Hand-over note: inspection crawler

I visited a maker of inspection equipment that sells to contractors who check storage tanks, ship plate and large pipes for corrosion. Today their crews work from scaffolding with a hand-held probe. They want a steerable magnetic crawler that climbs the steel and sweeps an ultrasonic thickness probe from side to side on a motorized arm. They expect to sell 100 a year.

What it has to do:
- Map a band 600 mm wide, sweeping at 650 mm/s or more.
- Climb a vertical wall at 200 mm/s with 10 kg of hoses and accessories on top of its own weight.
- Without the arm, drive along DN 300 pipe (324 mm outside).
- Pass weld caps 5 mm high, and keep the probe flat on plate that is up to 10° out of true.
- Record travel in steps of 0.1 mm or finer. Slip of the drive must not spoil the record.
- Pass where only 150 mm is free above the steel.

Handling: crews carry it up ladders. It should weigh 14 kg at most, and come apart on site with one hand tool into loads under 6 kg.

It must work with what they own: a ground station that gives 36 V DC and 300 W at most, a 6 mm water tube for the couplant, and probes with a 19.05 mm case and two coaxial leads.

Conditions: outdoors, wet, with rust and grit, and hosed down afterwards. They ask for IP66. Their site rules already put anything working above 2 m on a taut safety line.

Cost: parts and assembly should stay under €15,000. They won't pay for much tooling at this volume.

---

**What the wall and the pipe ask for**

The climb sets the drive. I allow 12.4 kg for the machine; with 10 kg more, 22.4 kg × 9.81 = 220 N pulls straight down. The load rarely sits in the middle, so one side must be able to take 70 % of it.

The pipe sets the chassis, and the 150 mm of headroom sets how the arm's cables run. At 100 a year and €15,000, parts come from bar, plate and catalogues, with as few motors as will do.

**Choices that shape the machine**

| Question | Chosen | Rejected, and why |
|---|---|---|
| Chassis | Two hinged pods, two wheels each | Rigid frame: with the wheels' inner edges 105 mm from the middle, a 324 mm pipe's crown stands 162 − √(162² − 105²) = 39 mm above them and strikes the body |
| Grip | Magnets in the wheels | Magnets under the belly need more than 5 mm of air gap to pass weld caps |
| Drive | One motor per pod, geared to both axles | One per wheel: two more motors and servo boards to pay for |
| Sweep | Toothed belt | 10 mm ball screw of 10 mm lead: 3,900 rpm for 650 mm/s, but over 640 mm whirling limits it to about 3,100 |
| Cable chain | Lying on its side, 30 mm high | Upright: even at its tightest, 40° a link, its loop is about 97 mm tall, and on top of the beam, about 75 mm above the steel, that breaks the 150 mm |

The pods steer by running at different speeds.

**Wheels that hold and come off again**

Each 70 mm wheel has a neodymium ring, 66 × 44 × 22 mm, between two 6 mm mild steel pole discs. The hub and guard band are non-magnetic, so the flux goes through the wall. I estimate 290 N of pull per wheel, still to be tested. The side that takes 70 % of the climb then needs friction of 0.7 × 220 / (2 × 290) = 0.27.

An axle feels this pull only when its wheel is torn off the steel. The wheel's middle is 31.5 mm outside the outer bearing, and the bearings are 16 mm apart, so that bearing carries 290 × (1 + 31.5/16) = 860 N. A 6902 takes over 2 kN. Where the axle steps down to 12 mm, it sees 290 × 27.5 N mm, or 47 MPa; stainless 303 yields at over 200.

Pulling a pod off loads its handle with two wheels. If the handle's shoe followed the pod's curved roof, it would be 4.9 mm thick over its hook and see 390 MPa there, by my estimate. That is more than 6061 bears. Even 7075-T6 yields near 500 MPa, a thin margin for someone pulling from a ladder, and I want 250 MPa at most. So the shoe's top runs on level over the hook, where it is at least 7.7 mm thick and sees 390 × (4.9 / 7.7)² = 158 MPa. The handles are 7075-T6 all the same: it yields at about three times that, 6061 at only 1.7 times.

**A hinge that folds, twists and parts**

On the pipe the pods must fold by 2 × atan(122 / (162 + 35)) = 64°. The hinge stops at 70°. With the arm off, a 20 mm journal also lets one pod twist 25° against the other, so that all four wheels stay down on uneven plate. A sprung pin ends the twist. Pressed with a 3 mm hex driver, it lets the journal turn to 90°, where the pods pull apart.

**What each axis needs and gets**

| Axis | Needs | Has |
|---|---|---|
| Drive, each pod | 0.7 × 220 N × 35 mm = 5.4 N m | 2 N m gearmotor × 54/17 = 6.4, about 6 after losses; 250 mm/s |
| Sweep, beam upright | About 14 N of carriage weight and 5 N of probe drag | 0.75 N m / 11.5 mm = 65 N, about 60 after losses; 762 mm/s |
| Probe lift | 16 N × 62 mm = 1.0 N m | 2 N m, self-locking worm |

The pods' gears are module 0.7 and 8 mm wide. There are no brakes, and below 2 m no rule asks for a line, so a power cut can send 22 kg down on someone. At the 14 kg limit a pod must hold 0.7 × 24 kg × 9.81 × 35 mm = 5.8 N m, so each drive motor needs a spring-applied brake for more than 5.8 × 17/54 = 1.8 N m at its output shaft, at some cost, weight and length. The motor ends 3 mm from the pod's inner face, so how a brake fits between the pods, and how the servo board releases it, is still to be worked out. The model has neither these brakes nor the sweep's brake, the higher lift case and the drain holes asked for below; all of them hold up its release. A descent returns 220 N × 0.25 m/s = 55 W. Even 70 % of that is 39 W, or about 27 W after losses. The resistor in each pod is rated 50 W on a cool plate; how warm it gets on a long descent is to be tested.

**Sweeping and pressing the probe**

The beam is 690 mm long with its end caps. Two size 9 rails lie 21 mm apart on it. The probe presses about 106 mm in front of them, so 16 N becomes 81 N on each rail, against 1.86 kN of rating. A thin blade passes through a slit in the beam to the belt. Polyurethane buffers catch the carriage 0.5 mm past its stroke.

A torsion spring presses the probe down, and the lift picks it up. A two-axis gimbal gives it 15° each way. Its bore is 19.1 mm, closed by a slit clamp.

An unpowered 23.65 mm wheel, sprung down between the right pod's wheels, measures travel with a 1,024-count encoder.

**Materials and processes**

| Pieces | Material | Process, and what it asks |
|---|---|---|
| Pod housings, covers, fenders, breakout, swivels | 6061-T6 | Milled; the pods' deep bays have 5.2 mm corners for a 10 mm cutter |
| Handles | 7075-T6 | Milled |
| Beam | 6063-T6 | Extruded, then milled at the rail seat and back; its die is the one large tool |
| Pole discs | Mild steel S235 | Turned, keyway cut, black zinc |
| Wheel hubs; guard bands | 6061-T6; stainless 304 | Turned |
| Axles, wheel caps, hinge knuckle | Stainless 303 | Turned; axles and knuckle also milled |
| Seal sleeves, hinge and idler pins | Stainless 420 | Turned, hardened, ground, because seal lips and bushes run on them |
| Gears | 16MnCr5 | Hobbed, case-hardened |
| Wear plate, wipers | Acetal | Turned and milled; milled |
| Chain bracket | Stainless 304 | Cut and bent sheet |

Motors, rails, belt, chain, bearings, seals and connectors are bought. Both pods use the same drive train, turned round, and all four motors use the same servo board.

**Leads and water**

The umbilical ends in a breakout box behind the right pod. Four push-pull plugs serve the pods, arm and lift, each lead with its own 3 A fuse. The water tube and probe leads run over the box, along the right pod's inner edge and through the chain.

**Building and servicing it**

Each drive train is built into its gear cover, which then closes the housing on an O-ring. Wheels go on once their pod is closed, because they pull at every tool; jacking screws let the outer disc down on the magnet. Belt, roller, pulley and clamp are drawn into the beam together. The arm slides into four jaws with wing knobs. The motor housing comes off the beam again, because a set screw holds the pulley.

**Check against the brief**

- Band 600 mm, at 650 mm/s: met, 600 mm and 762 mm/s.
- Climb with 10 kg at 200 mm/s: speed met, 250 mm/s. Torque isn't shown: 5.4 N m at 12.4 kg, and 5.8 at 14 kg, come too close to the drive's 6, with the wheels' rolling drag still to add. A slower gearbox can trade the spare 50 mm/s for torque, which is then to be tested at the final weight. Grip on wet paint, rust and grit is to be tested.
- Steering: not shown on a wall. Turning on the spot drags the wheels sideways; at a friction of 0.5 that takes 2 × 290 N × 0.5 × 52/122 × 35 mm = 4.3 N m a pod, besides the climb's torque. Simply added to the climb's 5.4, that makes 9.7 N m, more than the drive's 6 and even its 9 at the current limit. What both need together must be worked out before the motor and gearbox are chosen.
- DN 300 pipe: met for the fold, 64° of 70°; how well the flat wheels' magnets pull on its curve is to be tested. The manual has crews lock the right swivel level or nose up, or the two swivels would meet first.
- Weld caps of 5 mm: clearance met, 9 mm under the pods and about 17 mm under the raised probe; the measuring wheel's slide hangs lower, at 3 mm, but is sprung and can rise 24 mm. Grip while a wheel crosses a cap is to be tested.
- Plate 10° out of true: met for the tilt, 15° at the probe's working height. The probe follows the surface only about 8 mm down and 13 mm up, so a long slope away from the crawler's own plane is missed. From the next plate the probe would have to follow 200 mm × tan 10° = 35 mm each way, too far for a 62 mm fork, so the manual tells crews to map such a plate with all four wheels on it, turning back for the strip next to the bend. Whether crews can work so is still to be asked of the maker; if not, the probe needs a longer fork. Crossing onto a plate that rises is missed: the lift's case is 24 mm above the steel where the plate comes up 159 mm × tan 10° = 28 mm. The case must sit more than 4 mm higher; how its motor and shaft move up with it is still to be worked out, and the crossing then tested.
- Travel steps of 0.1 mm: met, π × 23.65 / 1,024 = 0.07 mm.
- Height 150 mm: met with the probe down, about 130 mm over the lift's lead; the raised probe's leads are to be tested.
- Mass 14 kg: met by the estimate of 12.4 kg, which leaves 1.6 kg for the brakes and other changes; to be weighed with them.
- Loads under 6 kg, one tool: the 3 mm driver is enough; the heaviest load is estimated at 4.8 kg, to be weighed.
- 36 V, 300 W: met at rated load, 6.2 A or 223 W. All four drives at their current limits would ask for 342 W, so the control lets the sweep draw over 1 A only while neither pod draws over 2 A. That keeps the peak to 3 + 3 + 1 + 0.5 = 7.5 A, or 270 W, which leaves 30 W for holding the brakes off, and 1 A still gives the sweep about 30 N for the 19 N it needs.
- Tube and probe: met.
- IP66: to be tested.
- €15,000: not costed; parts need quotes, and assembly a time, before release. Stock material, two drive motors and shared parts serve it.

Weak spots: holding still without power is missed. The crawler can roll down a wall, so until it has brakes the manual demands a taut line below 2 m too. With the beam upright, the carriage can also run down onto its buffers; how hard a blow they stand is to be tested. A brake on the sweep motor, for more than 14 N × 11.5 mm = 0.16 N m, must keep it off people's hands. The case has only 5 mm free behind that motor, so the brake's room and leads are still to be worked out. The slit lets water into the belt's tunnel, which needs drain holes that the model lacks. A shaft seal and an O-ring are there to keep it out of the motor, which the IP66 test must show.

design.py (build123d, millimetres) builds the pieces and their assembly, and ends with product, the parts list, where each made piece names the folder of its shop programs. Its other words: bodies: what moves as one, the first standing still; joins: how the copies of a body hold; joints: a tree, each at 0 in the pose drawn; stops: copies that meet at the end of a range; loops: pins that close a linkage; couples: gears, screws, belts and cables; rolls: how it runs on the floor; springs: their two ends; cables: drawn only; order: each copy with the way it comes from, and how far; show: about six seconds of the product at work; along: threaded on before the wire is fixed; bends: pressed aside as the other moves; yearly: how many are made in a year; spec: the ratings, loads, sizes and flows of such a product; drives: what moves each axis; tools: tool points with their payload. Part 1 of 5:

FILE: design.py
"""Steerable magnetic crawler with a 600 mm motorized raster arm, a powered lift and a gimballed ultrasonic probe."""
import math
from functools import cache

from build123d import *


# x runs along the beam, y back toward the umbilical, z up; the front axles lie over the origin. The left pod is at +x.
X, Y, Z = Vector(1, 0, 0), Vector(0, 1, 0), Vector(0, 0, 1)
CUT = Mode.SUBTRACT
SIDES = LEFT, RIGHT = 1, -1
PITCH = {2: 0.4, 2.5: 0.45, 3: 0.5, 4: 0.7, 5: 0.8, 6: 1, 7: 0.5, 8: 1.25, 12: 1, 16: 1.5}  # ISO metric; M7, M12 and M16 are fine
CLEAR = {2: 2.4, 2.5: 2.9, 3: 3.4, 4: 4.5, 5: 5.5}
HEAD = {2: 3.8, 2.5: 4.5, 3: 5.5, 4: 7, 5: 8.5}
KEY_AF = {2: 1.5, 2.5: 2, 3: 2.5, 4: 3, 5: 4, 6: 5}
PRESS, SLIP = -0.02, 0.03  # reamed holes for dowels
RUN = 0.04  # comes off a pin that runs in a wrapped bush

# Pods
WHEEL_D, WHEELBASE = 70, 104
AXLE_Z, MID = WHEEL_D / 2, WHEELBASE / 2
AXLES = (0, WHEELBASE)
POD_IN, SEAM, POD_OUT = 26, 77, 95  # inner face, joint of housing and cover, outer face
POD_TOP, BELLY_Z, NOSE_R, NOSE_Z = 81, 25, 30, 39  # the belly clears a 70 mm pipe between the wheels
REAR_STEPS = ((88, 34), (108, 40))  # from this y on, the inner face lies at this x
MOUNT_FACE = 48.5  # at the right pod's rear, the inner face lies at this x, for the umbilical mount
POD_WALL, BAY_FLOOR, WELL_FLOOR = 5, 53, 28.3
PLUG_ROOM = (42, -11, 40, 49.5, 62)  # floor, y, y, z, z: the leads turn here over the board's plugs
CORD, CORD_INSET = 1.5, 2.4  # O-ring between housing and cover
GROOVES, LAND = {1: (1.3, 0.75), 1.5: (2.1, 1.15)}, 0.7  # width and depth for each cord: a quarter squeezed, 80% filled at most
SCREW_RING, RING_SEAT = (4, 1), (6.6, 0.75)  # O-ring round each screw that passes inside a seal
TRUNNION_D, TRUNNION_L = 32, 8.5
COVER_SCREWS = [(MID + s * dy, z) for dy, z in ((73.5, 48), (28, 25.7)) for s in (-1, 1)]
FENDER_SCREWS = [(MID + s * 31, 70.5) for s in (-1, 1)]
COVER_DOWELS, DOWEL_OUT = [(9, 67.3), (102, 62)], 3  # they keep the trunnions of housing and cover in line
DOWEL_BOSSES = [(y, z + 1.2) for y, z in COVER_DOWELS]
POD_GLAND, WHEEL_LEAD, LEAD_WAY, LEAD_SLOT = (33, 31), (35.5, 67.7), (29, 67), (6, 4)
SPARE_SCREW, SPARE_HOLES, LEVEL_MARK = (116, 60.5), ((64, 29), (WHEELBASE, AXLE_Z)), (-14, -4, 56.5)  # mark: y, y, z

# Gear train: 23:1 flat gearmotor, pinion, two idlers, two axle gears
MODULE, PINION_T, IDLER_T, GEAR_T, BACKLASH = 0.7, 17, 43, 54, 0.06
GEAR_X, GEAR_W, GEAR_FLOOR = 78, 8, 87
TRAIN = MODULE * (PINION_T / 2 + IDLER_T + GEAR_T / 2)
TRAIN_ANGLE = math.degrees(math.acos(MID / TRAIN))
MOTOR_Z = AXLE_Z + TRAIN * math.sin(math.radians(TRAIN_ANGLE))
IDLER_SHARE = MODULE * (GEAR_T + IDLER_T) / 2 / TRAIN
IDLERS = [(y + (MID - y) * IDLER_SHARE, AXLE_Z + (MOTOR_Z - AXLE_Z) * IDLER_SHARE) for y in AXLES]
MOTOR_D, MOTOR_L, MOTOR_FACE, MOTOR_PCD, MOTOR_PILOT = 45, 45, 74, 28, 16
MOTOR_SHAFT, MOTOR_FLAT = 6, 2.5  # the flat lies this far from the axis
PINION_BORE = (MOTOR_SHAFT + 0.08, MOTOR_FLAT + 0.04)
PLATE_X, PLATE_SHOULDER, PLATE_GAPS = 70, (38.5, 62), (30, 18)  # gaps: over and under the motor
PLATE_SCREWS = [(MID + s * dy, z) for dy, z in ((65, 55.5), (35, 59)) for s in (-1, 1)]
INNER_BEARING, OUTER_BEARING, AXLE_SEAL = (10, 19, 5), (15, 28, 7), (15, 26, 7)  # 6800, 6902, DIN 3760
SEAL_X, SEAL_GAP = GEAR_FLOOR + OUTER_BEARING[2] + 0.5, 0.3  # outboard of the seal, the cover runs this close to the axle's sleeve
SLEEVE_GRIP = 0.04  # the axle is this much larger than its hardened sleeve's bore
AXLE_FLOAT, WAVE_WASHER = 0.5, (16.2, 18.8, 0.2, 0.7)  # room behind the inner bearing; bore, outside, strip, height
IDLER_PIN = (6, 20, 7.3)  # diameter, length, seat
IDLER_BUSH, HEAT_PAD = (6, 8, 10), (16, 10, 4.5, (-2, -6.5))  # the pad lies under the board's bridge
BOARD, BOARD_HOLES, BOARD_GAP, POD_BOARD = (40, 28, 1.6), (-16.5, 16.5), 4, (8, 46.5)
SUPPLY_PLUG, MOTOR_PLUG, BRAKE_PLUG, ENCODER_PLUG, WHEEL_PLUG = (-12.25, 10), (0.5, 10), (9.4, 9.5), (-14.7, -9), (14.2, -9)  # on the servo board
RESISTOR, RESISTOR_LEADS, POD_RESISTOR = (16.2, 10.4, 3.2, 3), (5, 2.54, 1.7), (-5, 21.5)  # TO-220: length, width, height, its hole from the end

# Wheels
WHEEL_X, WHEEL_W, DISC_T, DISH, SEAT_D = 105, 34, 6, 2.5, 12
MAGNET, BAND_D = (66, 44), 68.5  # ring magnet outside and bore
SPIGOT_D, SPIGOT_L, KEY_PLAY = 22, 5, 0.05  # each pole disc is centred in the hub
CAP_D, CAP_T, CAP_PCD, PULLER_PCD = 24, 4.5, 16.6, 57
CAP_X = WHEEL_X + WHEEL_W - DISH
AXLE_X, AXLE_END, AXLE_THREAD = SEAM - INNER_BEARING[2], CAP_X - 0.5, 13
GEAR_KEY, WHEEL_KEY = (4, 8, 82.5, 2.5), (4, 28, 120.5, 2.5)  # DIN 6885: width, length, middle, depth in the shaft

# Fenders, handles and latches
FENDER_X, FENDER_HALF, FENDER_LOW, RIB_X, WHEEL_ROOM = 134, 46, 26, 141, 36.7
STUD, STUD_SPACER, KEYHOLE = (57, 65), 4, (17, 55)
FENDER_SLITS, SLIT_FLOOR = [[(98.5, MID + s * dy) for dy in (21.5, 26.5)] for s in SIDES], 77.6
HANDLE_TOP, HANDLE_R, HANDLE_T, HANDLE_EDGE = 125, 130, 11, 3
SHOE_Z, KEEL_Z, SHOE_Y, KEEL_Y = 73.3, 65, (29, 102), 80.5  # the handle's shoe lies flush in the cover, but runs on level over its hook
TOOTH, SHOE_ROOM = (41, 1), 20  # end and height of the tooth under its toe; its seat runs out behind it
LATCH_X, LATCH_T, LATCH_Z, LUG_Z, LATCH_TRAVEL = 86, 5.8, 66.5, 61.5, 4
LATCH_NOSE = -7  # it lies on the seat ahead of the spring's pocket
LATCH_SPRING = (3.2, 0.4, -4, 12, 64)  # outside, wire, y, fitted length, z

# Measuring wheel in the right fender
COUNT_D, COUNT_X, COUNT_W = 23.65, 115, 6  # 1024 counts a turn give 13.78 counts a mm
SLIDE_W, SLIDE_X, SLIDE_TOP, SLIDE_ROOF, SLIDE_ROOM = 18, 127, 52, 76, 1  # it clears its pocket's walls by this room
SLIDE_TRAVEL = (-8, 24)  # a 70 mm pipe rises 23 between the wheels
SLIDE_RAIL, SLIDE_BLOCK, SLIDE_BLOCK_Z = (7, 4.8, 15), (19, 17, 8), 42  # size 7 miniature guide: width, height, pitch; length, width, height
SLIDE_RAIL_Z, SLIDE_FACE = SLIDE_BLOCK_Z + sum(SLIDE_TRAVEL) / 2, SLIDE_X - SLIDE_BLOCK[2]
SLIDE_RAIL_SCREWS, SLIDE_SCREWS = [(MID, SLIDE_RAIL_Z + k * SLIDE_RAIL[2]) for k in (-1, 0, 1)], [(MID + s * 6, SLIDE_BLOCK_Z) for s in SIDES]
SLIDE_WEB, SLIDE_NOTCH = 4, (38, 46)  # the two screws go in through this notch
SLIDE_PIN = (98.2, MID + 7.4, SLIDE_NOTCH[1] + SLIDE_TRAVEL[0] - 1.5)  # its tip
SLIDE_SPRING = (7, 0.7, 106, 22)  # outside, wire, x, seat
PLUG_BAY = (122, 29.5, 50, 57.5)  # x, y, y, z: room for the encoder's plug and the slack of its lead
ENCODER, ENCODER_SHAFT_X = (14, 16, 98), 110  # diameter, length, x; where its shaft begins

# Pod pivot: a knuckle about y, and a journal about x that parts at 90 degrees
YOKE_X, KNUCKLE_X, PIVOT_X, PIVOT_GAP = -10.5, 10, -2, 18.3
TONGUE_W, TONGUE_R, YOKE_W, FLANGE_D = 28, 7.5, 54, 54
FOLD_RANGE = (-20, 70)  # the pods straddle a 305 mm pipe and drive along it
JOURNAL_D, BUSH, GROOVE_X, JOURNAL_END = 20, (20, 23, 15), 37, 50
SMALL_BUSH = (8, 10, 10)  # in the knuckle, and on the lift's shaft
PIVOT_PIN = (8, 50, 10.5)  # diameter, length, seat
RELEASE_X, RELEASE_D, RELEASE_TIP, RELEASE_STROKE = 44.5, 6, -14.7, 5.5  # the release pin lies across the journal; heights from its axis
RELEASE_HEAD, RELEASE_PLUG = (7, -3, 1), (8, 6.5, 9)  # diameter, bottom, top
RELEASE_SPRING = (3.6, 0.4, -7)  # outside, wire, seat
STOP_D, STOP_ANGLE, STOP_DEPTH = 6.6, 24, 19  # the pin meets the walls of two radial holes at 25 degrees each way
STOP_SLOTS = ((3.7, 28), (6.5, 16))  # between these holes: half the length, and the top
YOKE_SCREWS = [(y, AXLE_Z) for y in (-7.5, 7.5)]

# Swivels and dovetail
CHEEK_T, CHEEK_R, CHEEK_GAP, WASHER_T = 7, 21, 0.5, 0.3  # a swivel that is let go floats 0.2 each way
BAR_Y, BAR_TOP = (-56, -34), 49.5
BAR_X = (POD_IN - CHEEK_GAP, POD_OUT + CHEEK_GAP)
CHEEK_SCREWS, LOCK_R = [(-50.5, AXLE_Z + s * 8.5) for s in (-1, 1)], 41
LUG_R, LUG_T, LUG_MARGIN, SWIVEL_RANGE, MOUNT_RANGE = 46.5, 4.5, 9.5, 30, 15  # the lugs that the levers clamp
LUG_PLAY = 0.3  # between the front lugs and their bar
LOCK_D, LOCK_NECK, LOCK_SLOT, PINCH_HEAD = 6, 4.6, 6.6, (11, 2.5)  # the levers' screws
KNURL, LEVER_BORE, STUB, STUB_NECK = 4.68, 4.6, (4, 2.7), (3, 1.3)  # their ends pass through the M6 thread; diameter and length
KNOB_X, KNOB_Y, JAW_W, JAW_TOP = (41, 80), -44, 20, 58
DOVETAIL_HALF, DOVETAIL_DEEP, DOVETAIL_ANGLE, DOVETAIL_L = 14, 7, 60, 190
LEVER_T, LEVER_GAP, LEVER_SWEEP, THIN_NUT = 6, 0.5, 70, 2.5
LEVER_RISE = 27  # its nut draws a lever onto the screw's knurl, set to be tight 30 degrees before it meets the wheel

# Breakout and umbilical
BREAKOUT_Y, BREAKOUT_LID, TAIL_Y, CLIP_T = (160, 194), 8, 218, 9
BREAKOUT_X, BREAKOUT_Z = (-90, -45, 18.5), (24, 52)
LOBES, LOBE_R, VALLEY_X, VALLEY_Z = [(-33, 56), (6.5, 56)], 12, -13.25, 50
SOCKETS = [*LOBES, (-23, 37), (-3.5, 37)]  # lift, arm, left pod, right pod
STOP_BUTTON, MOUNT_KNOB, CLIP_KNOB, UMBILICAL_Z = (-57, 184), (-72, 38), (11, 43), 37
LID_SCREWS = [(-86.5, 27.5), (-86.5, 48.5), (-44, 27.5), (-44, 47.5)]  # from behind
LONG_SCREWS = [(15, 27.5), (19, 61.5)]  # from the front
SPLICE_BOARD, SPLICE_HOLES, SPLICE_GAP = (48, 18, 1.6), (-21, 21), 6  # on the lid, over the gland
SPLICE_PLUGS, SPLICE_LEADS = (-14.4, 14.4, -7.5, 7.5), (-6.4, -1)  # in the order of the sockets; the umbilical's two power cores
MOUNT_DOWEL = (-85, 35)
SLEEVE_D = 26

# Raster arm, with the swivels level
ARM_TILT = 3  # the swivels are set this far nose up
BEAM_HALF, CAP_W, BEAM_Y, BEAM_Z = 339, 6, (-96.5, -65), (18, 71)
WEB_Y, HEADER_Y, HEADER_Z, BEAM_WALL, RIB_Z = (-87.5, -82.5), -93.5, 63.4, 2.5, 33
RAIL_Z, RAIL_W, RAIL_H, RAIL_PITCH, RAIL_HOLES = (53, 32), 9, 6.5, 20, 34
RAIL_X = [RAIL_PITCH * (k - (RAIL_HOLES - 1) / 2) for k in range(RAIL_HOLES)]
RAIL_SCREWS = [RAIL_X[k] for k in (*range(0, 28, 3), 29, 31, 33)]
STROKE, OVERTRAVEL, CARRIAGE_X = 600, 2, -77
SLIT_Z, SLIT_W, SLIT_SAW = 64.5, 2, 63
MOUNT_SCREWS, SADDLE_SCREWS = (-80, -20, 20, 80), [(x, -86) for x in (-53, 53)]
CAP_SCREW, CAP_DOWEL, PAD = (-74, RIB_Z), (-88, 67.2), (-85, -67, 49, 1.5)  # pad: y, y, top, thickness
BUFFERS, BUFFER, BUFFER_POCKET = [(-91.5, z) for z in (59, 25.5)], (6.5, 7.5), (8, 10)  # polyurethane, 90 Shore A, with room to bulge
BUFFER_T, BUFFER_GAP = 4, 0.5  # the wiper meets the buffers this far past the end of the stroke
BELT_PITCH, PULLEY_T, BELT_TEETH, BELT_W, BELT_Y, PULLEY_X, PULLEY_Z = 3, 24, 453, 6, -72.8, 324, 52.5  # HTD 3M
PULLEY_R = PULLEY_T * BELT_PITCH / (2 * math.pi)
BELT_BACK, BELT_LAND, BELT_TIP = 0.8, 0.38, 1.53
RETURN_X = PULLEY_X - (BELT_TEETH - PULLEY_T) * BELT_PITCH / 2
ROLLER_W, ROLLER_BEARING, ROLLER_SHIM = 6.6, (5, 16, 5), 1  # 625
THROAT_X, THROAT_W = round(RETURN_X - PULLEY_R - 1.4, 1), ROLLER_BEARING[2] + 2 * ROLLER_SHIM  # of the tensioner's fork
TENSION_SCREW = (-79.4, 57.5)  # beside the belt; it takes up 4.6
CASE_X, CASE_Y, LID_X, LID_T = (228, BEAM_HALF + CAP_W), -2, 279, 4
ARM_MOTOR, ARM_MOTOR_Y, ARM_MOTOR_PCD, ARM_MOTOR_PILOT = (45, 50), -57, 34, 12
ARM_OFFSET, ARM_SEAL = (-6, -8), (6, 16, 5)  # the motor's middle from its output shaft; DIN 3760
CASE_SCREW, CASE_DOWEL, ARM_SOCKET, ARM_BOARD, ARM_RESISTOR = 293.5, 284, (-52, 50), (255, -10, 39), (245, 60.5)
EAR_SCREW, EAR_W = 210, 14  # this screw and the case screw lie on either side of the board's bay
FRONT_SCREW, PRY_SLOT, WEB_SEAM = (335, 24.3), (322, 337), (327.5, 37.2, 47.8)  # seam: x, z, z
GUARD, GUARD_STEP, RIB_HOLE = (216, -26, -15, 69.5), (224.5, -8), (221.5, 62)  # the rib beside the plug: x, y, y, top
CASE_LID_SCREWS = [(x, z) for x in (283, 341) for z in (22, 67)]

# Carriage, about its own middle
CARRIAGE_HALF, CARRIAGE_Y, CARRIAGE_Z, WIPER_T = 32, (-108, -97.5), (20, 72), 7
BLOCK_X, BLOCK = 17, (28.9, 20, 10)
BLOCK_SCREWS = [(s * x, z) for s in SIDES for x, z in ((22, 45.5), (22, 39.5), (12, 60.5), (12, 24.5))]
WIPER_SCREWS = [(-102.5, z) for z in (61, 47, 42, 26)]
WIPER_Y, WIPER_TOP, WIPER_CAP = -106, 67, (8.5, 4)  # the cap's depth and height
WIPER_PEG = (3, 3.5, WIPER_Y + WIPER_CAP[0] / 2)  # diameter, length, y
BLADE_HALF, BLADE_T, BLADE_Z, BLADE_Y = 7, 1.5, 64.7, (-107.5, -68.5)
BLADE_SCREWS = [(x, y) for y in (-103, -79.3) for x in (-3.3, 3.3)]
POST_T, POST_HALF, POST_TOP, POST_SCREWS, PEG = 10.5, 18, 110.5, [(-27, 66), (27, 66)], (12, 11, 97)
PEG_BLEND, POST_RECESS = 2.5, 12
NOSE_HALF, NOSE_T, NOSE_SPAN, NOSE_SCREW, NOSE_DOWELS = 19, 13.5, (41, 65), (0, 55), [(-11, 52), (11, 52)]
TENON_Y, TENON_W, TENON_H = -116, 10.6, 4  # dovetail under the nose
STAY_T, STAY_R, STAY_Z, STAY_SCREWS = 3, (6, 6, 6, 3), (82, 84, 96, 108), [(-12, 96), (12, 96)]

# Cable chain, lying on its side
CHAIN_PITCH, CHAIN_R, CHAIN_H, CHAIN_Z, CHAIN_START, END_LINK = 25.3, 11.5, 30, 80, (-14, -76), 38
CHAIN_HEADINGS = (0, -1, -2, -3, -13, -17, -32, -52, -72, -91, -114, -134, -154, -173, -181, -183, -184, -185, -184, -185, -184)
CHAIN_FLAPS = (10, 15, 18, 21)
ANCHOR_SCREWS, END_SCREWS = ((-4.5, 10), (4.5, 20)), ((18, 10), (29, 20))  # across or along the link, and up
PIVOTS = [CHAIN_START]
for heading in CHAIN_HEADINGS:
    PIVOTS.append((PIVOTS[-1][0] + CHAIN_PITCH * math.cos(math.radians(heading)), PIVOTS[-1][1] + CHAIN_PITCH * math.sin(math.radians(heading))))
STAY_X, STAY_Y = PIVOTS[-1][0] - CARRIAGE_X, PIVOTS[-1][1] + CHAIN_R + STAY_T / 2  # beside the last pivot
STAY_PATH = [(-23, -109.5), (30, -109.5), (30, -188), (STAY_X - 1, STAY_Y), (STAY_X - END_LINK - 3, STAY_Y), (STAY_X - END_LINK - 3, STAY_Y - 17)]  # middle of the sheet
STAY_WAIST = (-127, -139, 11)  # it narrows between these y, and widens again so far past the last pivot
SADDLE_HALF, SADDLE_T, SADDLE_RAMP, SADDLE_Y = 93, 6, 14, (-99.5, -65)
ANCHOR_X, ANCHOR_Y, ANCHOR_H, ANCHOR_MAGNET = (-74, -29), (-96, -65), 34, (19, 3)
ANCHOR_Z, ANCHOR_MID = BEAM_Z[1] + SADDLE_T, (sum(ANCHOR_X) / 2, sum(ANCHOR_Y) / 2)
FIXED_LINK = CHAIN_START[0] - ANCHOR_X[1]
DIMPLES = [(ANCHOR_MID[0] + dx, ANCHOR_MID[1] + dy) for dx in (-18, 18) for dy in (-10, 10)]
ANCHOR_FLUTE, SADDLE_FLUTE = (9.5, 7), (8, 6.2, 16, 0.4)  # length, width; on the saddle also their distance from a seat's middle, and depth

# Probe lift, about the carriage's middle
SHAFT_Y, SHAFT_Z, SHAFT_D = -139, 30, 8
LIFT_X, LIFT_Y, LIFT_Z = (-94, -64, -48), (-166, -116), (16, 54, 70, 95)  # bottom, seam, step, top
LIFT_MOTOR = (-90.5, -72, 30, 19, 62)  # x, x, width, bottom, top
LIFT_CAN = (16, 24, 10)  # its motor: diameter, length, distance behind the shaft
LIFT_SCREWS = [(x, y) for x in (LIFT_X[0] + 3, LIFT_X[2] - 3) for y in (LIFT_Y[0] + 3, LIFT_Y[1] - 3)]
LIFT_SEATS, NOTCH_D, LIFT_ROOM_R = (LIFT_Z[3] - 4.5, LIFT_Z[2] - 2), 4.6, 9.5  # the screws' heads lie in notches at the cap's corners
LIFT_MOTOR_SCREWS, LIFT_BRACKET_SCREWS = [(-81, SHAFT_Y + s * 9) for s in SIDES], [(-62, 27), (-53, 27)]
LIFT_SOCKET, LIFT_BOARD_Z = (-141, 84), 52.5
SHAFT_END, SHAFT_CORD, SHAFT_RING_L = (6, 1.9), 1.2, 1.7  # the shaft is sealed in both walls
LEAD_ANGLE, END_LEAD, SHOULDER_LEAD = 20, 0.6, 1  # ISO 3601-2 lead-ins for both rings, and their lengths
LEAD_SLOPE = math.tan(math.radians(LEAD_ANGLE))
END_BORE, WASHER_SEAT, SHAFT_FLAT = 8, (14, 1.5), (3, LIFT_MOTOR[1] + 1)  # seat: diameter, depth; flat: from the axis, and its end
FORK_L, FORK_T, FORK_HALF, FORK_ARM, FORK_WEB = 62, 12, 47, 7.5, (-16, -10)
SHAFT_X = (LIFT_X[0] + 1.3, FORK_HALF + 0.2)
BOSS_X, FINGER_X, COIL = -8, (-39, -32, -27), (-29.5, 7.1, 2.2, 2.4, 6.5)  # coil: x, mean radius, wire, pitch, turns
LIFT_RANGE, LIFT_PRESS, FLOAT_RANGE, GIMBAL_RANGE = 28, 8, 20, 15

# Gimbal, about the probe's face
RING_HALF, RING_R, RING_WALL, RING_Z = 39, 33, 5.5, (9.5, 21, 33)  # underside at front and at the sides, top
PITCH_Z, ROLL_Z, EDGE, RING_BEVEL = 27, 14.5, 0.7, 1.5
STOP_PIN, STOP_ARM, STOP_DROP = 2, 6.5, 2  # a pin beside each pivot screw swings in a wider hole
ROLL_STOP_D, PITCH_STOP_D = 5.4, 5.5  # 15 degrees each way
SHAFT_RISE = (SHAFT_Z - AXLE_Z) * math.cos(math.radians(ARM_TILT)) - SHAFT_Y * math.sin(math.radians(ARM_TILT))
FORK_TILT = math.degrees(math.asin((AXLE_Z + SHAFT_RISE - PITCH_Z) / FORK_L))  # the wear plate lies on the floor
HOLDER_D, HOLDER_Z, PROBE_D = 60, (10, 26), 19.05  # a probe with a 3/4 inch case
PROBE_BORE, RELIEF_X = 19.1, -15
HOLDER_SCREWS = [(25 * math.cos(math.radians(a)), 25 * math.sin(math.radians(a))) for a in (32, 148, 212)]
BARB, CLAMP_SCREW, PROBE_PLUGS, PROBE_H = (-21, 0), (15, 21), (-3.6, 3.6), 48


# ---------------------------------------------------------------- features
def at_x(x):
    return Plane.YZ.offset(x)


def at_y(y):
    """Sketch in x and z; it is extruded toward the front."""
    return Plane.XZ.offset(-y)


def at_z(z):
    return Plane.XY.offset(z)


def seat(point, way, across=None):
    """A place at a point, with its z along way."""
    return Plane(origin=point, x_dir=across, z_dir=way).location


def on_x(x, points):
    return [(x, y, z) for y, z in points]


def on_y(y, points):
    return [(x, y, z) for x, z in points]


def on_z(z, points):
    return [(x, y, z) for x, y in points]


def circle_of(pcd, count, start=0, centre=(0, 0)):
    angles = [math.radians(start + 360 * k / count) for k in range(count)]
    return [(centre[0] + pcd / 2 * math.cos(a), centre[1] + pcd / 2 * math.sin(a)) for a in angles]


def rect(u0, u1, v0, v1, r=0, mode=Mode.ADD):
    with Locations(((u0 + u1) / 2, (v0 + v1) / 2)):
        RectangleRounded(abs(u1 - u0), abs(v1 - v0), r, mode=mode) if r else Rectangle(abs(u1 - u0), abs(v1 - v0), mode=mode)


def discs(points, d, mode=Mode.ADD):
    with Locations(*points):
        Circle(d / 2, mode=mode)


def poly(points, mode=Mode.ADD):
    area = sum(a[0] * b[1] - b[0] * a[1] for a, b in zip(points, [*points[1:], points[0]]))
    Polygon(*(points if area > 0 else points[::-1]), align=None, mode=mode)


def slot(a, b, width, mode=Mode.ADD):
    SlotCenterPoint(((a[0] + b[0]) / 2, (a[1] + b[1]) / 2), b, width, mode=mode)


def round_at(sketch, r, *points):
    fillet([sketch.vertices().sort_by_distance((*p, 0))[0] for p in points], r)


def round_corners(sketch, r, hollow=False):
    """Rounds all the sharp corners of a sketch that stand out, or all the hollow ones."""
    found = []
    for face in sketch.faces():
        for corner in face.vertices():
            p = Vector(corner)
            ways = [e % t * s for e in face.edges() for t, s in ((0, 1), (1, -1)) if (e @ t - p).length < 1e-4]
            between = ways[0] + ways[1]
            if between.length > 0.05 and face.is_inside(p + between.normalized() * 0.05) != hollow:
                found.append(corner)
    fillet(found, r)


def block(x0, x1, y0, y1, z0, z1, mode=Mode.ADD):
    with Locations(((x0 + x1) / 2, (y0 + y1) / 2, (z0 + z1) / 2)):
        Box(abs(x1 - x0), abs(y1 - y0), abs(z1 - z0), mode=mode)


def turned(*profile):
    """A body of revolution about z from its (radius, z) outline."""
    with BuildPart() as body:
        with BuildSketch(Plane.XZ):
            poly(profile)
        revolve(axis=Axis.Z)
    return body.part


def tube(bore, d, length, edge=0.0):
    r, R = bore / 2, d / 2
    if not edge:
        return turned((r, 0), (R, 0), (R, length), (r, length))
    return turned((r, 0), (R - edge, 0), (R, edge), (R, length - edge), (R - edge, length), (r, length))


def holes(points, way, *steps, lead=0.0, point=False):
    """Stepped holes, each step a diameter and the depth it reaches, with a lead-in and the drill's point if wanted."""
    r = steps[0][0] / 2
    profile, depth = [(0, 0), (r + lead, 0)] if lead else [(0, 0)], lead
    for d, reach in steps:
        profile += [(d / 2, depth), (d / 2, reach)]
        depth = reach
    profile.append((0, depth + point * steps[-1][0] / 2 / math.tan(math.radians(59))))
    with Locations(*[seat(p, way) for p in points]):
        add(turned(*profile), mode=CUT)


def tapped(points, way, d, depth, through=False):
    """Threads; a blind one has its core hole drilled three pitches deeper."""
    if through:
        holes(points, way, (d, depth))
    else:
        holes(points, way, (d, depth), (round((d - PITCH[d]) * 20) / 20, depth + 3 * PITCH[d]), point=True)


def counterbored(points, way, d, sink, depth):
    holes(points, way, (HEAD[d] + 0.5, sink), (CLEAR[d], depth))


def countersunk(points, way, d, depth):
    holes(points, way, (CLEAR[d], depth), lead=(2.24 * d - CLEAR[d]) / 2)


def hexagon_socket(z, af, depth):
    with BuildSketch(at_z(z)) as socket:
        RegularPolygon(af / 2, 6, major_radius=False)
    extrude(socket.sketch, amount=-depth, mode=CUT)


def o_ring(bore, cord):
    with BuildPart() as ring:
        Torus((bore + cord) / 2, cord / 2)
    return ring.part


def band_round(room, near, far):
    """The band between two distances outside a room's outline."""
    outline = room.face().outer_wire()
    return Face(outline.offset_2d(far), [outline.offset_2d(near)])


def seal_groove(plane, room, cord, way=-1):
    width, depth = GROOVES[cord]
    with BuildSketch(plane) as groove:
        add(band_round(room, LAND, LAND + width))
    extrude(groove.sketch, amount=way * depth, mode=CUT)


def seal_cord(plane, room, cord, way=-1):
    """An O-ring as it lies in that groove: a rectangle of its own section, that stands as far proud as it is squeezed."""
    width, depth = GROOVES[cord]
    with BuildPart() as ring:
        with BuildSketch(plane.offset(way * depth)):
            add(band_round(room, LAND + width / 2 - 0.4 * cord, LAND + width / 2 + 0.4 * cord))
        extrude(amount=-way * cord)
    return ring.part


def keyway(length):
    """The wheel key's way through a pole disc."""
    width = WHEEL_KEY[0] + KEY_PLAY
    block(0, SEAT_D / 2 + 1.8, -width / 2, width / 2, -SPIGOT_L, length, CUT)


@cache
def pod_outline(inset=0.0):
    """The pod from the side: a roof and a belly arc, both tangent to the round noses."""
    rise, dip = POD_TOP - NOSE_Z, NOSE_Z - BELLY_Z
    roof = (MID ** 2 + rise ** 2 - NOSE_R ** 2) / (2 * (rise - NOSE_R))
    belly = (MID ** 2 + dip ** 2 - NOSE_R ** 2) / (2 * (NOSE_R - dip))
    up, down, r = math.asin(MID / (roof - NOSE_R)), math.asin(MID / (belly + NOSE_R)), NOSE_R - inset
    top = [(MID + s * (MID + r * math.sin(up)), NOSE_Z + r * math.cos(up)) for s in (-1, 1)]
    low = [(MID + s * (MID - r * math.sin(down)), NOSE_Z - r * math.cos(down)) for s in (-1, 1)]
    with BuildSketch() as outline:
        with BuildLine():
            ThreePointArc(low[0], (MID, BELLY_Z + inset), low[1])
            ThreePointArc(low[1], (WHEELBASE + r, NOSE_Z), top[1])
            ThreePointArc(top[1], (MID, POD_TOP - inset), top[0])
            ThreePointArc(top[0], (-r, NOSE_Z), low[0])
        make_face()
    return outline.sketch


def spur_outline(teeth):
    """Involute teeth of 20 degrees, the first one on +x."""
    pitch = MODULE * teeth / 2
    base, root, tip = pitch * math.cos(math.radians(20)), pitch - 1.25 * MODULE, pitch + MODULE

    def involute(r):
        a = math.acos(min(base / r, 1))
        return math.tan(a) - a

    def flank(r, k, side):
        a = 2 * math.pi * k / teeth + side * ((math.pi * MODULE / 2 - BACKLASH) / (2 * pitch) + involute(pitch) - involute(r))
        return r * math.cos(a), r * math.sin(a)

    start = max(base, root)
    edges = []
    for k in range(teeth):
        for side in SIDES:
            edges.append(Edge.make_three_point_arc(*[flank(r, k, side) for r in (start, (start + tip) / 2, tip)]))
            if start > root:
                edges.append(Edge.make_line(flank(root, k, side), flank(start, k, side)))
        edges += [Edge.make_line(flank(tip, k, -1), flank(tip, k, 1)), Edge.make_line(flank(root, k, 1), flank(root, k + 1, -1))]
    return Face(Wire(edges))


# ---------------------------------------------------------------- pods
def lock_lug(x, axle, slotted=False):
    """A sector on a pod's nose, from the face at x inward: the lever beside it clamps it. Only the slotted one stands out to meet its cheek."""
    proud = CHEEK_GAP * slotted
    span, rest, ahead = (MOUNT_RANGE, 0, 1) if axle else (SWIVEL_RANGE, ARM_TILT, -1)

    def polar(r, a):
        return axle + ahead * r * math.cos(math.radians(rest + a)), AXLE_Z + r * math.sin(math.radians(rest + a))

    with BuildSketch(at_x(x + proud)) as lug:
        discs([(axle, AXLE_Z)], 2 * LUG_R)
        poly([polar(0, 0), *[polar(70, k * (span + LUG_MARGIN)) for k in (-1, 0, 1)]], Mode.INTERSECT)
        round_at(lug, 5, *[polar(LUG_R, s * (span + LUG_MARGIN)) for s in SIDES])
        add(pod_outline())
        round_corners(lug, 7.2, hollow=True)
        add(pod_outline(0.5), mode=CUT)
        rect(MID + ahead * (MID + 8), MID + ahead * 150, 0, POD_TOP, mode=Mode.INTERSECT)
        if slotted:
            SlotArc(Edge.make_three_point_arc(*[polar(LOCK_R, k * span) for k in (-1, 0, 1)]), LOCK_SLOT, mode=CUT)
    extrude(lug.sketch, amount=LUG_T if x < SEAM else -LUG_T - proud)


STOP_HOLES = [(Vector(RELEASE_X, 0, AXLE_Z) - 27 * inward, inward) for s in SIDES for inward in [Z.rotate(Axis.X, s * STOP_ANGLE)]]


def pod_housing(side):
    rear_x = REAR_STEPS[1][1] if side == LEFT else MOUNT_FACE
    with BuildPart() as housing:
        with BuildSketch(at_x(POD_IN)):
            add(pod_outline())
        extrude(amount=SEAM - POD_IN)
        block(POD_IN, REAR_STEPS[0][1], REAR_STEPS[0][0], 140, 0, POD_TOP, CUT)
        with BuildSketch(at_x(POD_IN)):  # room for the umbilical mount
            rect(REAR_STEPS[1][0], 140, 0, POD_TOP)
            discs([(WHEELBASE, AXLE_Z)], 2 * CHEEK_R + 6)
            rect(REAR_STEPS[0][0], 140, 0, AXLE_Z)
        extrude(amount=rear_x - POD_IN, mode=CUT)
        trunnions = [(POD_IN, 0, 7.5)] if side == LEFT else [(POD_IN, 0, 9.7), (rear_x, WHEELBASE, 7.5)]
        for x, y, length in trunnions:
            with Locations(seat((x, y, AXLE_Z), -X)):
                r = TRUNNION_D / 2 - 0.03
                add(turned((0, 0), (r, 0), (r, length - 0.5), (r - 0.5, length), (0, length)))
        with BuildSketch(at_x(BAY_FLOOR)) as bay:
            add(pod_outline(POD_WALL))
            discs(COVER_SCREWS + FENDER_SCREWS, 9, CUT)
            for ends in zip(DOWEL_BOSSES, FENDER_SCREWS):
                slot(*ends, 9, CUT)
            round_corners(bay, 5.2)
        extrude(amount=SEAM - BAY_FLOOR, mode=CUT)
        with BuildSketch(at_x(WELL_FLOOR)):  # the motor's well, with a way for its leads at the front
            discs([(MID, MOTOR_Z)], MOTOR_D + 1)
            rect(18, MID, 40, 64, 7.2)
        extrude(amount=SEAM - WELL_FLOOR, mode=CUT)
        with BuildSketch(at_x(PLUG_ROOM[0])):
            rect(*PLUG_ROOM[1:], 5.2)
        extrude(amount=BAY_FLOOR - PLUG_ROOM[0], mode=CUT)
        with BuildSketch(at_x(SEAM)):
            add(pod_outline(CORD_INSET - GROOVES[CORD][0] / 2))
            add(pod_outline(CORD_INSET + GROOVES[CORD][0] / 2), mode=CUT)
        extrude(amount=-GROOVES[CORD][1], mode=CUT)
        tapped(on_x(SEAM, COVER_SCREWS + FENDER_SCREWS), -X, 4, 9)
        holes(on_x(SEAM, COVER_DOWELS), -X, (3 + PRESS, 6), point=True)
        holes([(POD_IN, *POD_GLAND)], X, (8, 9), (6.75, BAY_FLOOR - POD_IN))
        if side == LEFT:  # bush, journal, bayonet screw and release pin of the pod pivot
            holes([(POD_IN - 7.5, 0, AXLE_Z)], X, (BUSH[1], BUSH[2]), (JOURNAL_D + 0.5, JOURNAL_END + 8.5 - POD_IN), lead=0.5)
            holes([(GROOVE_X, 0, NOSE_Z - NOSE_R - 1)], Z, (6, 4), (5, 19))
            for half, top in STOP_SLOTS:
                with BuildSketch(at_z(0)):
                    slot((RELEASE_X, -half), (RELEASE_X, half), STOP_D + 0.2)
                extrude(amount=top, mode=CUT)
            for mouth, inward in STOP_HOLES:
                holes([mouth], inward, (STOP_D, STOP_DEPTH))
            for x, at in zip((POD_IN, rear_x), SPARE_HOLES):
                holes([(x, *at)], X, (3.3, 3), point=True)
        else:
            lock_lug(POD_IN, AXLES[0])
            tapped(on_x(POD_IN - 9.7, YOKE_SCREWS), X, 5, 12)
            mirror(about=Plane.YZ, mode=Mode.REPLACE)
    return housing.part


def make_left_housing():
    return pod_housing(LEFT)


def make_right_housing():
    return pod_housing(RIGHT)


def gear_cover(side):
    axles = [(y, AXLE_Z) for y in AXLES]
    shoe_x = (SEAM + HANDLE_EDGE - 0.1, POD_OUT - HANDLE_EDGE + 0.1)
    with BuildPart() as cover:
        with BuildSketch(at_x(SEAM)):
            add(pod_outline())
        extrude(amount=POD_OUT - SEAM)
        if side == RIGHT:
            for axle in AXLES:
                lock_lug(POD_OUT, axle, slotted=not axle)
        with Locations(*[seat(p, X) for p in on_x(POD_OUT, axles)]):
            r = TRUNNION_D / 2 - 0.03
            add(turned((0, 0), (r, 0), (r, TRUNNION_L - 0.5), (r - 0.5, TRUNNION_L), (0, TRUNNION_L)))
        with BuildSketch(at_x(SEAM)):  # gear case
            for centres, teeth in ((axles, GEAR_T), (IDLERS, IDLER_T), ([(MID, MOTOR_Z)], PINION_T + 3)):
                discs(centres, round(MODULE * teeth + 3))
        extrude(amount=GEAR_FLOOR - SEAM, mode=CUT)
        holes(on_x(GEAR_FLOOR, axles), X, (OUTER_BEARING[1], OUTER_BEARING[2]), (AXLE_SEAL[1], SEAL_X + AXLE_SEAL[2] - GEAR_FLOOR),
              (AXLE_SEAL[0] + 2 * SEAL_GAP, POD_OUT + TRUNNION_L - GEAR_FLOOR), lead=0.5)
        holes(on_x(GEAR_FLOOR, IDLERS), X, (IDLER_PIN[0] + PRESS, POD_OUT - GEAR_FLOOR))
        holes(on_x(SEAM, COVER_SCREWS + FENDER_SCREWS), X, RING_SEAT)
        tapped(on_x(SEAM, PLATE_SCREWS), X, 3, 7)
        holes(on_x(SEAM, COVER_DOWELS), X, (3 + SLIP, DOWEL_OUT + 1), lead=0.3, point=True)
        counterbored(on_x(POD_OUT, COVER_SCREWS), -X, 4, 5, POD_OUT - SEAM)
        holes(on_x(POD_OUT, FENDER_SCREWS), -X, (CLEAR[4], POD_OUT - SEAM))
        for (x0, x1), y0, y1, floor in ((shoe_x, 23.5, SHOE_Y[1] + SHOE_ROOM, SHOE_Z), (shoe_x, KEEL_Y - 3, SHOE_Y[1] + SHOE_ROOM, KEEL_Z),
                                        *[(span, 23.5, TOOTH[0] + past, SHOE_Z - TOOTH[1] - 0.1)
                                          for span, past in ((shoe_x, 0.3), *[((x, x + s * 4.3), 2.4) for x, s in zip(shoe_x, SIDES)])],
                                        ((LATCH_X - 3, LATCH_X + 3), -18, 31, LATCH_Z), ((LATCH_X - 3, LATCH_X + 3), LATCH_SPRING[2], 14, LUG_Z)):
            with BuildSketch(at_z(floor)):  # seats of the handle and its latch
                rect(x0, x1, y0, y1, 2.1)
            extrude(amount=POD_TOP - floor, mode=CUT)
        if side == LEFT:
            tapped([(POD_OUT, *SPARE_SCREW)], -X, 3, 6)
        else:
            holes([(POD_OUT, *WHEEL_LEAD)], -X, (7, 8), (6.5, POD_OUT - SEAM))  # the measuring wheel's socket, and the way of its wires
            with BuildSketch(at_x(SEAM)):
                slot(WHEEL_LEAD, LEAD_WAY, LEAD_SLOT[0])
            extrude(amount=LEAD_SLOT[1], mode=CUT)
            with BuildSketch(at_x(POD_OUT)):  # the swivel is level when its cheek's edge lies on this line
                slot(*[(y, LEVEL_MARK[2]) for y in LEVEL_MARK[:2]], 1)
            extrude(amount=-0.3, mode=CUT)
            mirror(about=Plane.YZ, mode=Mode.REPLACE)
    return cover.part


def make_left_gear_cover():
    return gear_cover(LEFT)


def make_right_gear_cover():
    return gear_cover(RIGHT)


MOTOR_SCREWS = circle_of(MOTOR_PCD, 4, 45, (MID, MOTOR_Z))
POD_BOARD_SCREWS = [(POD_BOARD[0] + u, POD_BOARD[1]) for u in BOARD_HOLES]


def make_motor_plate():
    with BuildPart() as plate:
        with BuildSketch(at_x(PLATE_X)) as outline:
            add(pod_outline(POD_WALL + 0.5))
            discs(COVER_SCREWS, 10.4, CUT)
            round_corners(outline, 5)
            for s in SIDES:  # clear of the housing's bosses and of the encoder's wires
                rect(MID + s * (MID - PLATE_SHOULDER[0]), MID + s * 2 * MID, PLATE_SHOULDER[1], POD_TOP + 10, 5.2, CUT)
                slot(*[(MID + s * (y - MID), z) for y, z in (DOWEL_BOSSES[1], FENDER_SCREWS[1])], 10.4, CUT)
            round_corners(outline, 2)
        extrude(amount=SEAM - PLATE_X)
        with BuildSketch(at_x(PLATE_X)):
            discs([(MID, MOTOR_Z)], MOTOR_D + 1)
            discs(IDLERS, 7)
            for width, edge in zip(PLATE_GAPS, (POD_TOP, 0)):  # the motor's recess is open to both edges
                rect(MID - width / 2, MID + width / 2, MOTOR_Z, edge)
        extrude(amount=MOTOR_FACE - PLATE_X, mode=CUT)
        holes([(SEAM, MID, MOTOR_Z)], -X, (MOTOR_PILOT + 0.05, SEAM - MOTOR_FACE))
        holes([(SEAM, y, AXLE_Z) for y in AXLES], -X, (INNER_BEARING[1], INNER_BEARING[2] + AXLE_FLOAT), lead=0.3)
        holes(on_x(SEAM, IDLERS), -X, (IDLER_BUSH[1] + 1, 0.4), (IDLER_PIN[0], SEAM - PLATE_X))
        countersunk(on_x(SEAM, MOTOR_SCREWS), -X, 3, SEAM - MOTOR_FACE)
        holes(on_x(SEAM, PLATE_SCREWS), -X, (CLEAR[3], SEAM - PLATE_X))
        for mirrored in (lambda y: y, lambda y: WHEELBASE - y):  # the same plate serves both pods
            tapped([(PLATE_X, mirrored(y), z) for y, z in POD_BOARD_SCREWS], X, 2.5, SEAM - PLATE_X, through=True)
            tapped([(PLATE_X, mirrored(POD_RESISTOR[0]), POD_RESISTOR[1])], X, 3, SEAM - PLATE_X, through=True)
    return plate.part


def make_pod_cord():
    with BuildPart() as cord:
        with BuildSketch(at_x(SEAM - GROOVES[CORD][1])):  # a rectangle of the O-ring's own section
            add(pod_outline(CORD_INSET - 0.4 * CORD))
            add(pod_outline(CORD_INSET + 0.4 * CORD), mode=CUT)
        extrude(amount=CORD)
    return cord.part


def make_axle():  # z = 0 at its inner end
    journal, shoulder, wheel, end = INNER_BEARING[2], SEAL_X - AXLE_X, WHEEL_X - AXLE_X, AXLE_END - AXLE_X
    r0, r1, r2, r3 = INNER_BEARING[0] / 2, OUTER_BEARING[0] / 2, (SEAT_D + SLEEVE_GRIP) / 2, SEAT_D / 2 - 0.01
    with BuildPart() as axle:
        add(turned((0, 0), (r0 - 0.5, 0), (r0, 0.5), (r0, journal), (6.3, journal), (6.3, journal + 0.5), (9, journal + 0.5), (9, GEAR_X - AXLE_X),
                   (r1, GEAR_X - AXLE_X), (r1, shoulder - 0.3), (r1 - 0.3, shoulder), (r2, shoulder), (r2, wheel - 1.5), (r3, wheel - 0.5),
                   (r3, end - 0.5), (r3 - 0.5, end), (0, end)))
        for (width, length, middle, depth), r in ((GEAR_KEY, r1), (WHEEL_KEY, SEAT_D / 2)):
            with BuildSketch(at_x(r - depth)):
                with Locations((0, middle - AXLE_X)):
                    SlotOverall(length, width, rotation=90)
            extrude(amount=depth, mode=CUT)
        tapped([(0, 0, end)], -Z, 5, AXLE_THREAD)
    return axle.part


def make_seal_sleeve():  # the hard track of both lips, and the wheel's shoulder; it passes through the outer bearing
    r, R, length = SEAT_D / 2, (AXLE_SEAL[0] - RUN) / 2, WHEEL_X - SEAL_X
    with BuildPart() as sleeve:
        add(turned((r + 0.4, 0), (R, 0), (R, length - 1.2), (R - 0.3, length), (r, length), (r, 0.4)))
    return sleeve.part


def bush_pin(d, length, seat_length):
    """A journal for wrapped bushes, and at its top a seat that is pressed in."""
    r, R, step = (d - RUN) / 2, d / 2 + 0.005, length - seat_length
    with BuildPart() as pin:
        add(turned((0, 0), (r - 0.4, 0), (r, 0.4), (r, step), (R, step), (R, length - 0.4), (R - 0.4, length), (0, length)))
    return pin.part


def make_idler_pin():
    return bush_pin(*IDLER_PIN)


def make_axle_gear():
    with BuildPart() as gear:
        extrude(spur_outline(GEAR_T), amount=GEAR_W, dir=Z)
        add(tube(0, 19, GEAR_FLOOR - GEAR_X))
        holes([(0, 0, 0)], Z, (OUTER_BEARING[0] + 0.02, GEAR_FLOOR - GEAR_X), lead=0.5)
        with BuildSketch():  # keyway, with round corners for the quench
            rect(0, OUTER_BEARING[0] / 2 + 2.5, -GEAR_KEY[0] / 2, GEAR_KEY[0] / 2, 0.5)
        extrude(amount=GEAR_FLOOR - GEAR_X, mode=CUT)
    return gear.part


def make_idler_gear():
    with BuildPart() as gear:
        extrude(spur_outline(IDLER_T), amount=GEAR_W, dir=Z)
        holes([(0, 0, GEAR_W)], -Z, (8, GEAR_W), lead=0.3)
    return gear.part


def flat_bore(d, flat):
    """A bore that is driven by a shaft's flat, on +x."""
    with BuildSketch() as bore:
        Circle(d / 2)
        rect(flat, d, -d, d, mode=CUT)
    return bore.sketch


def make_pinion():
    with BuildPart() as gear:
        extrude(spur_outline(PINION_T), amount=GEAR_W, dir=Z)
        extrude(flat_bore(*PINION_BORE), amount=GEAR_W, mode=CUT)
    return gear.part


def make_inner_pole_disc():
    r, top = SPIGOT_D / 2, DISC_T + SPIGOT_L
    with BuildPart() as disc:
        add(tube(0, WHEEL_D, DISC_T, 0.5))
        add(turned((0, DISC_T), (r, DISC_T), (r, top - 0.8), (r - 0.8, top), (0, top)))
        holes([(0, 0, 0)], Z, (SEAT_D + 0.02, top), lead=0.3)
        keyway(top)
        tapped(on_z(0, circle_of(PULLER_PCD, 3)), Z, 5, DISC_T, through=True)  # for jacking screws
    return disc.part


def make_outer_pole_disc():
    r, spigot, floor = WHEEL_D / 2, SPIGOT_D / 2, DISC_T - DISH
    with BuildPart() as disc:
        add(turned((0, -SPIGOT_L), (spigot - 0.8, -SPIGOT_L), (spigot, 0.8 - SPIGOT_L), (spigot, 0), (r - 0.5, 0), (r, 0.5), (r, DISC_T - 1), (r - 1, DISC_T),
                   (25.5, DISC_T), (20, floor), (0, floor)))
        holes([(0, 0, floor)], -Z, (SEAT_D + 0.02, floor + SPIGOT_L))
        keyway(DISC_T)
        tapped(on_z(DISC_T, circle_of(PULLER_PCD, 3)), -Z, 5, DISC_T, through=True)  # three brass jacking screws let it down on the magnet, and lift it off
        tapped(on_z(floor, circle_of(CAP_PCD, 6, 30)), -Z, 2, 4.5)
    return disc.part

def make_wheel_hub():
    length = WHEEL_W - 2 * DISC_T
    with BuildPart() as hub:
        add(tube(0, MAGNET[1] - 0.2, length, 0.5))
        holes([(0, 0, length)], -Z, (SPIGOT_D + 0.1, length), lead=0.5)
        holes(on_z(0, circle_of(33, 8, 22.5)), Z, (7, length))
    return hub.part


def make_guard_band():
    with BuildPart() as band:
        add(tube(MAGNET[0] + 0.2, BAND_D, WHEEL_W - 2 * DISC_T - 0.1))
    return band.part


def make_wheel_cap():
    r = CAP_D / 2
    with BuildPart() as cap:
        add(turned((0, 0), (r, 0), (r, CAP_T - 0.6), (r - 0.6, CAP_T), (0, CAP_T)))
        countersunk([(0, 0, CAP_T)], -Z, 5, CAP_T)
        countersunk(on_z(CAP_T, circle_of(CAP_PCD, 6, 30)), -Z, 2, CAP_T)
    return cap.part


def fender(side):
    with BuildPart() as part:
        with BuildSketch(at_x(POD_OUT)) as outline:
            add(pod_outline())
            rect(MID - FENDER_HALF, MID + FENDER_HALF, FENDER_LOW + 2, POD_TOP + 1, mode=Mode.INTERSECT)
            discs([(y, AXLE_Z) for y in AXLES], 2 * WHEEL_ROOM, CUT)
        extrude(amount=FENDER_X - POD_OUT)
        with BuildSketch(at_x(FENDER_X)):  # the two keyhole ribs of the accessory mount
            for s in SIDES:
                poly([(MID + s * dy, z) for dy, z in ((6, FENDER_LOW + 2), (10, 60.5), (30, 60.5), (30, FENDER_LOW + 2))])
            add(outline.sketch_local, mode=Mode.INTERSECT)
            for s in SIDES:
                eye = (MID + s * KEYHOLE[0], KEYHOLE[1])
                discs([eye], 6.2, CUT)
                slot(eye, (eye[0] + s * 8, eye[1] - 2), 4.2, CUT)
        extrude(amount=RIB_X - FENDER_X)
        counterbored(on_x(FENDER_X, FENDER_SCREWS), -X, 4, 4.5, FENDER_X - POD_OUT)
        with BuildSketch(at_z(SLIT_FLOOR)):
            for ends in FENDER_SLITS:
                slot(*ends, 1.1)
        extrude(amount=POD_TOP - SLIT_FLOOR, mode=CUT)
        if side == LEFT:
            with BuildSketch(at_x(POD_OUT)):  # lightening pocket
                rect(MID - 12, MID + 12, FENDER_LOW + 5, 75, 5.2)
                rect(MID - 21, MID + 21, 62, 75, 5.2)
            extrude(amount=SLIDE_X - POD_OUT, mode=CUT)
            tapped([(FENDER_X, *STUD)], -X, 5, FENDER_X - SLIDE_X, through=True)
        else:
            with BuildSketch(at_x(POD_OUT)):  # room for the measuring wheel's slide; its floor is the rail's seat
                half = SLIDE_W / 2 + SLIDE_ROOM
                rect(MID - half, MID + half, 10, SLIDE_ROOF - 4)
                rect(MID - half - 2.5, MID + half + 2.5, SLIDE_ROOF - 8, SLIDE_ROOF, 3.1)
            extrude(amount=SLIDE_X - POD_OUT, mode=CUT)
            with BuildSketch(at_x(POD_OUT)):
                rect(*PLUG_BAY[1:], SLIDE_ROOF, 3.1)
            extrude(amount=PLUG_BAY[0] - POD_OUT, mode=CUT)
            with BuildSketch(at_z(FENDER_LOW)):  # the wheel rises into this room
                rect(COUNT_X - 2.5, COUNT_X + COUNT_W + 2.5, MID - COUNT_D / 2 - 1, MID + COUNT_D / 2 + 1, 3.1)
            extrude(amount=COUNT_D + SLIDE_TRAVEL[1] - FENDER_LOW - 2, mode=CUT)
            with BuildSketch(at_z(SLIDE_ROOF - 4)):  # window over the slide
                rect(112, 126, MID - 7, MID + 7, 3.1)
            extrude(amount=12, mode=CUT)
            holes([(SLIDE_SPRING[2], MID, POD_TOP)], -Z, (3, POD_TOP - SLIDE_ROOF + 1), lead=1.86)
            holes([SLIDE_PIN], Y, (3 + PRESS, 10))
            tapped(on_x(FENDER_X, SLIDE_RAIL_SCREWS), -X, 2, FENDER_X - SLIDE_X, through=True)
            tapped([(FENDER_X, *STUD)], -X, 5, FENDER_X - SLIDE_X, through=True)
            mirror(about=Plane.YZ, mode=Mode.REPLACE)
    return part.part


def make_left_fender():
    return fender(LEFT)


def make_right_fender():
    return fender(RIGHT)


def grip_outline():
    with BuildSketch() as grip:
        discs([(MID, HANDLE_TOP - HANDLE_R)], 2 * HANDLE_R)
        poly([(0, 130), (0, 101), (60, 101), (83.5, 62), (101.5, 62), (125, 130)], Mode.INTERSECT)
        with BuildSketch(mode=CUT):
            discs([(MID, HANDLE_TOP - HANDLE_R)], 2 * (HANDLE_R - HANDLE_T))
            poly([(15, 130), (15, 60), (82.7, 60), (112, 130)], Mode.INTERSECT)
        for r, corner in ((23, (117, 108)), (13, (101, 103)), (7, (0, 114)), (6, (0, 101)), (4, (15, 101)), (3.2, (15, 108))):
            round_at(grip, r, corner)
    return grip.sketch


def make_handle():  # x = 0 in its middle
    half = (POD_OUT - SEAM) / 2
    with BuildPart() as handle:
        with BuildSketch(at_x(0)):
            add(grip_outline())
        extrude(amount=half, both=True)
        fillet([e for e in handle.edges() if abs(e.center().X) > half - 0.01 and e.center().Z > 63], HANDLE_EDGE)
        with BuildSketch(at_x(0)):
            add(pod_outline(-0.1))
        extrude(amount=half, both=True, mode=CUT)
        with BuildSketch(at_x(0)) as shoe:  # hooks under the rear fender screw; the latch keeps its toe's tooth down behind a step
            poly([(SHOE_Y[0], SHOE_Z - TOOTH[1]), (TOOTH[0], SHOE_Z - TOOTH[1]), (TOOTH[0], SHOE_Z), (KEEL_Y, SHOE_Z),
                  (KEEL_Y, KEEL_Z + 0.1), (SHOE_Y[1], KEEL_Z + 0.1), (SHOE_Y[1] + 5, KEEL_Z + 3.9), (SHOE_Y[1] + 5, 85), (SHOE_Y[0] + 5.5, 85),
                  (SHOE_Y[0] + 5.5, 76.1), (SHOE_Y[0], 76.1)])
            add(pod_outline(-0.1), mode=Mode.INTERSECT)
            add(grip_outline() - pod_outline(0.5))
            rect(MID, 95, 76, POD_TOP)  # level over the hook, where the pull bends it most
            discs([(TOOTH[0] + 2.2, SHOE_Z)], 4.4, CUT)
            round_corners(shoe, 2.1, hollow=True)
            slot(FENDER_SCREWS[1], (FENDER_SCREWS[1][0] - 12, FENDER_SCREWS[1][1] - 7), 4.5, CUT)
        extrude(amount=half - HANDLE_EDGE, both=True)
    return handle.part
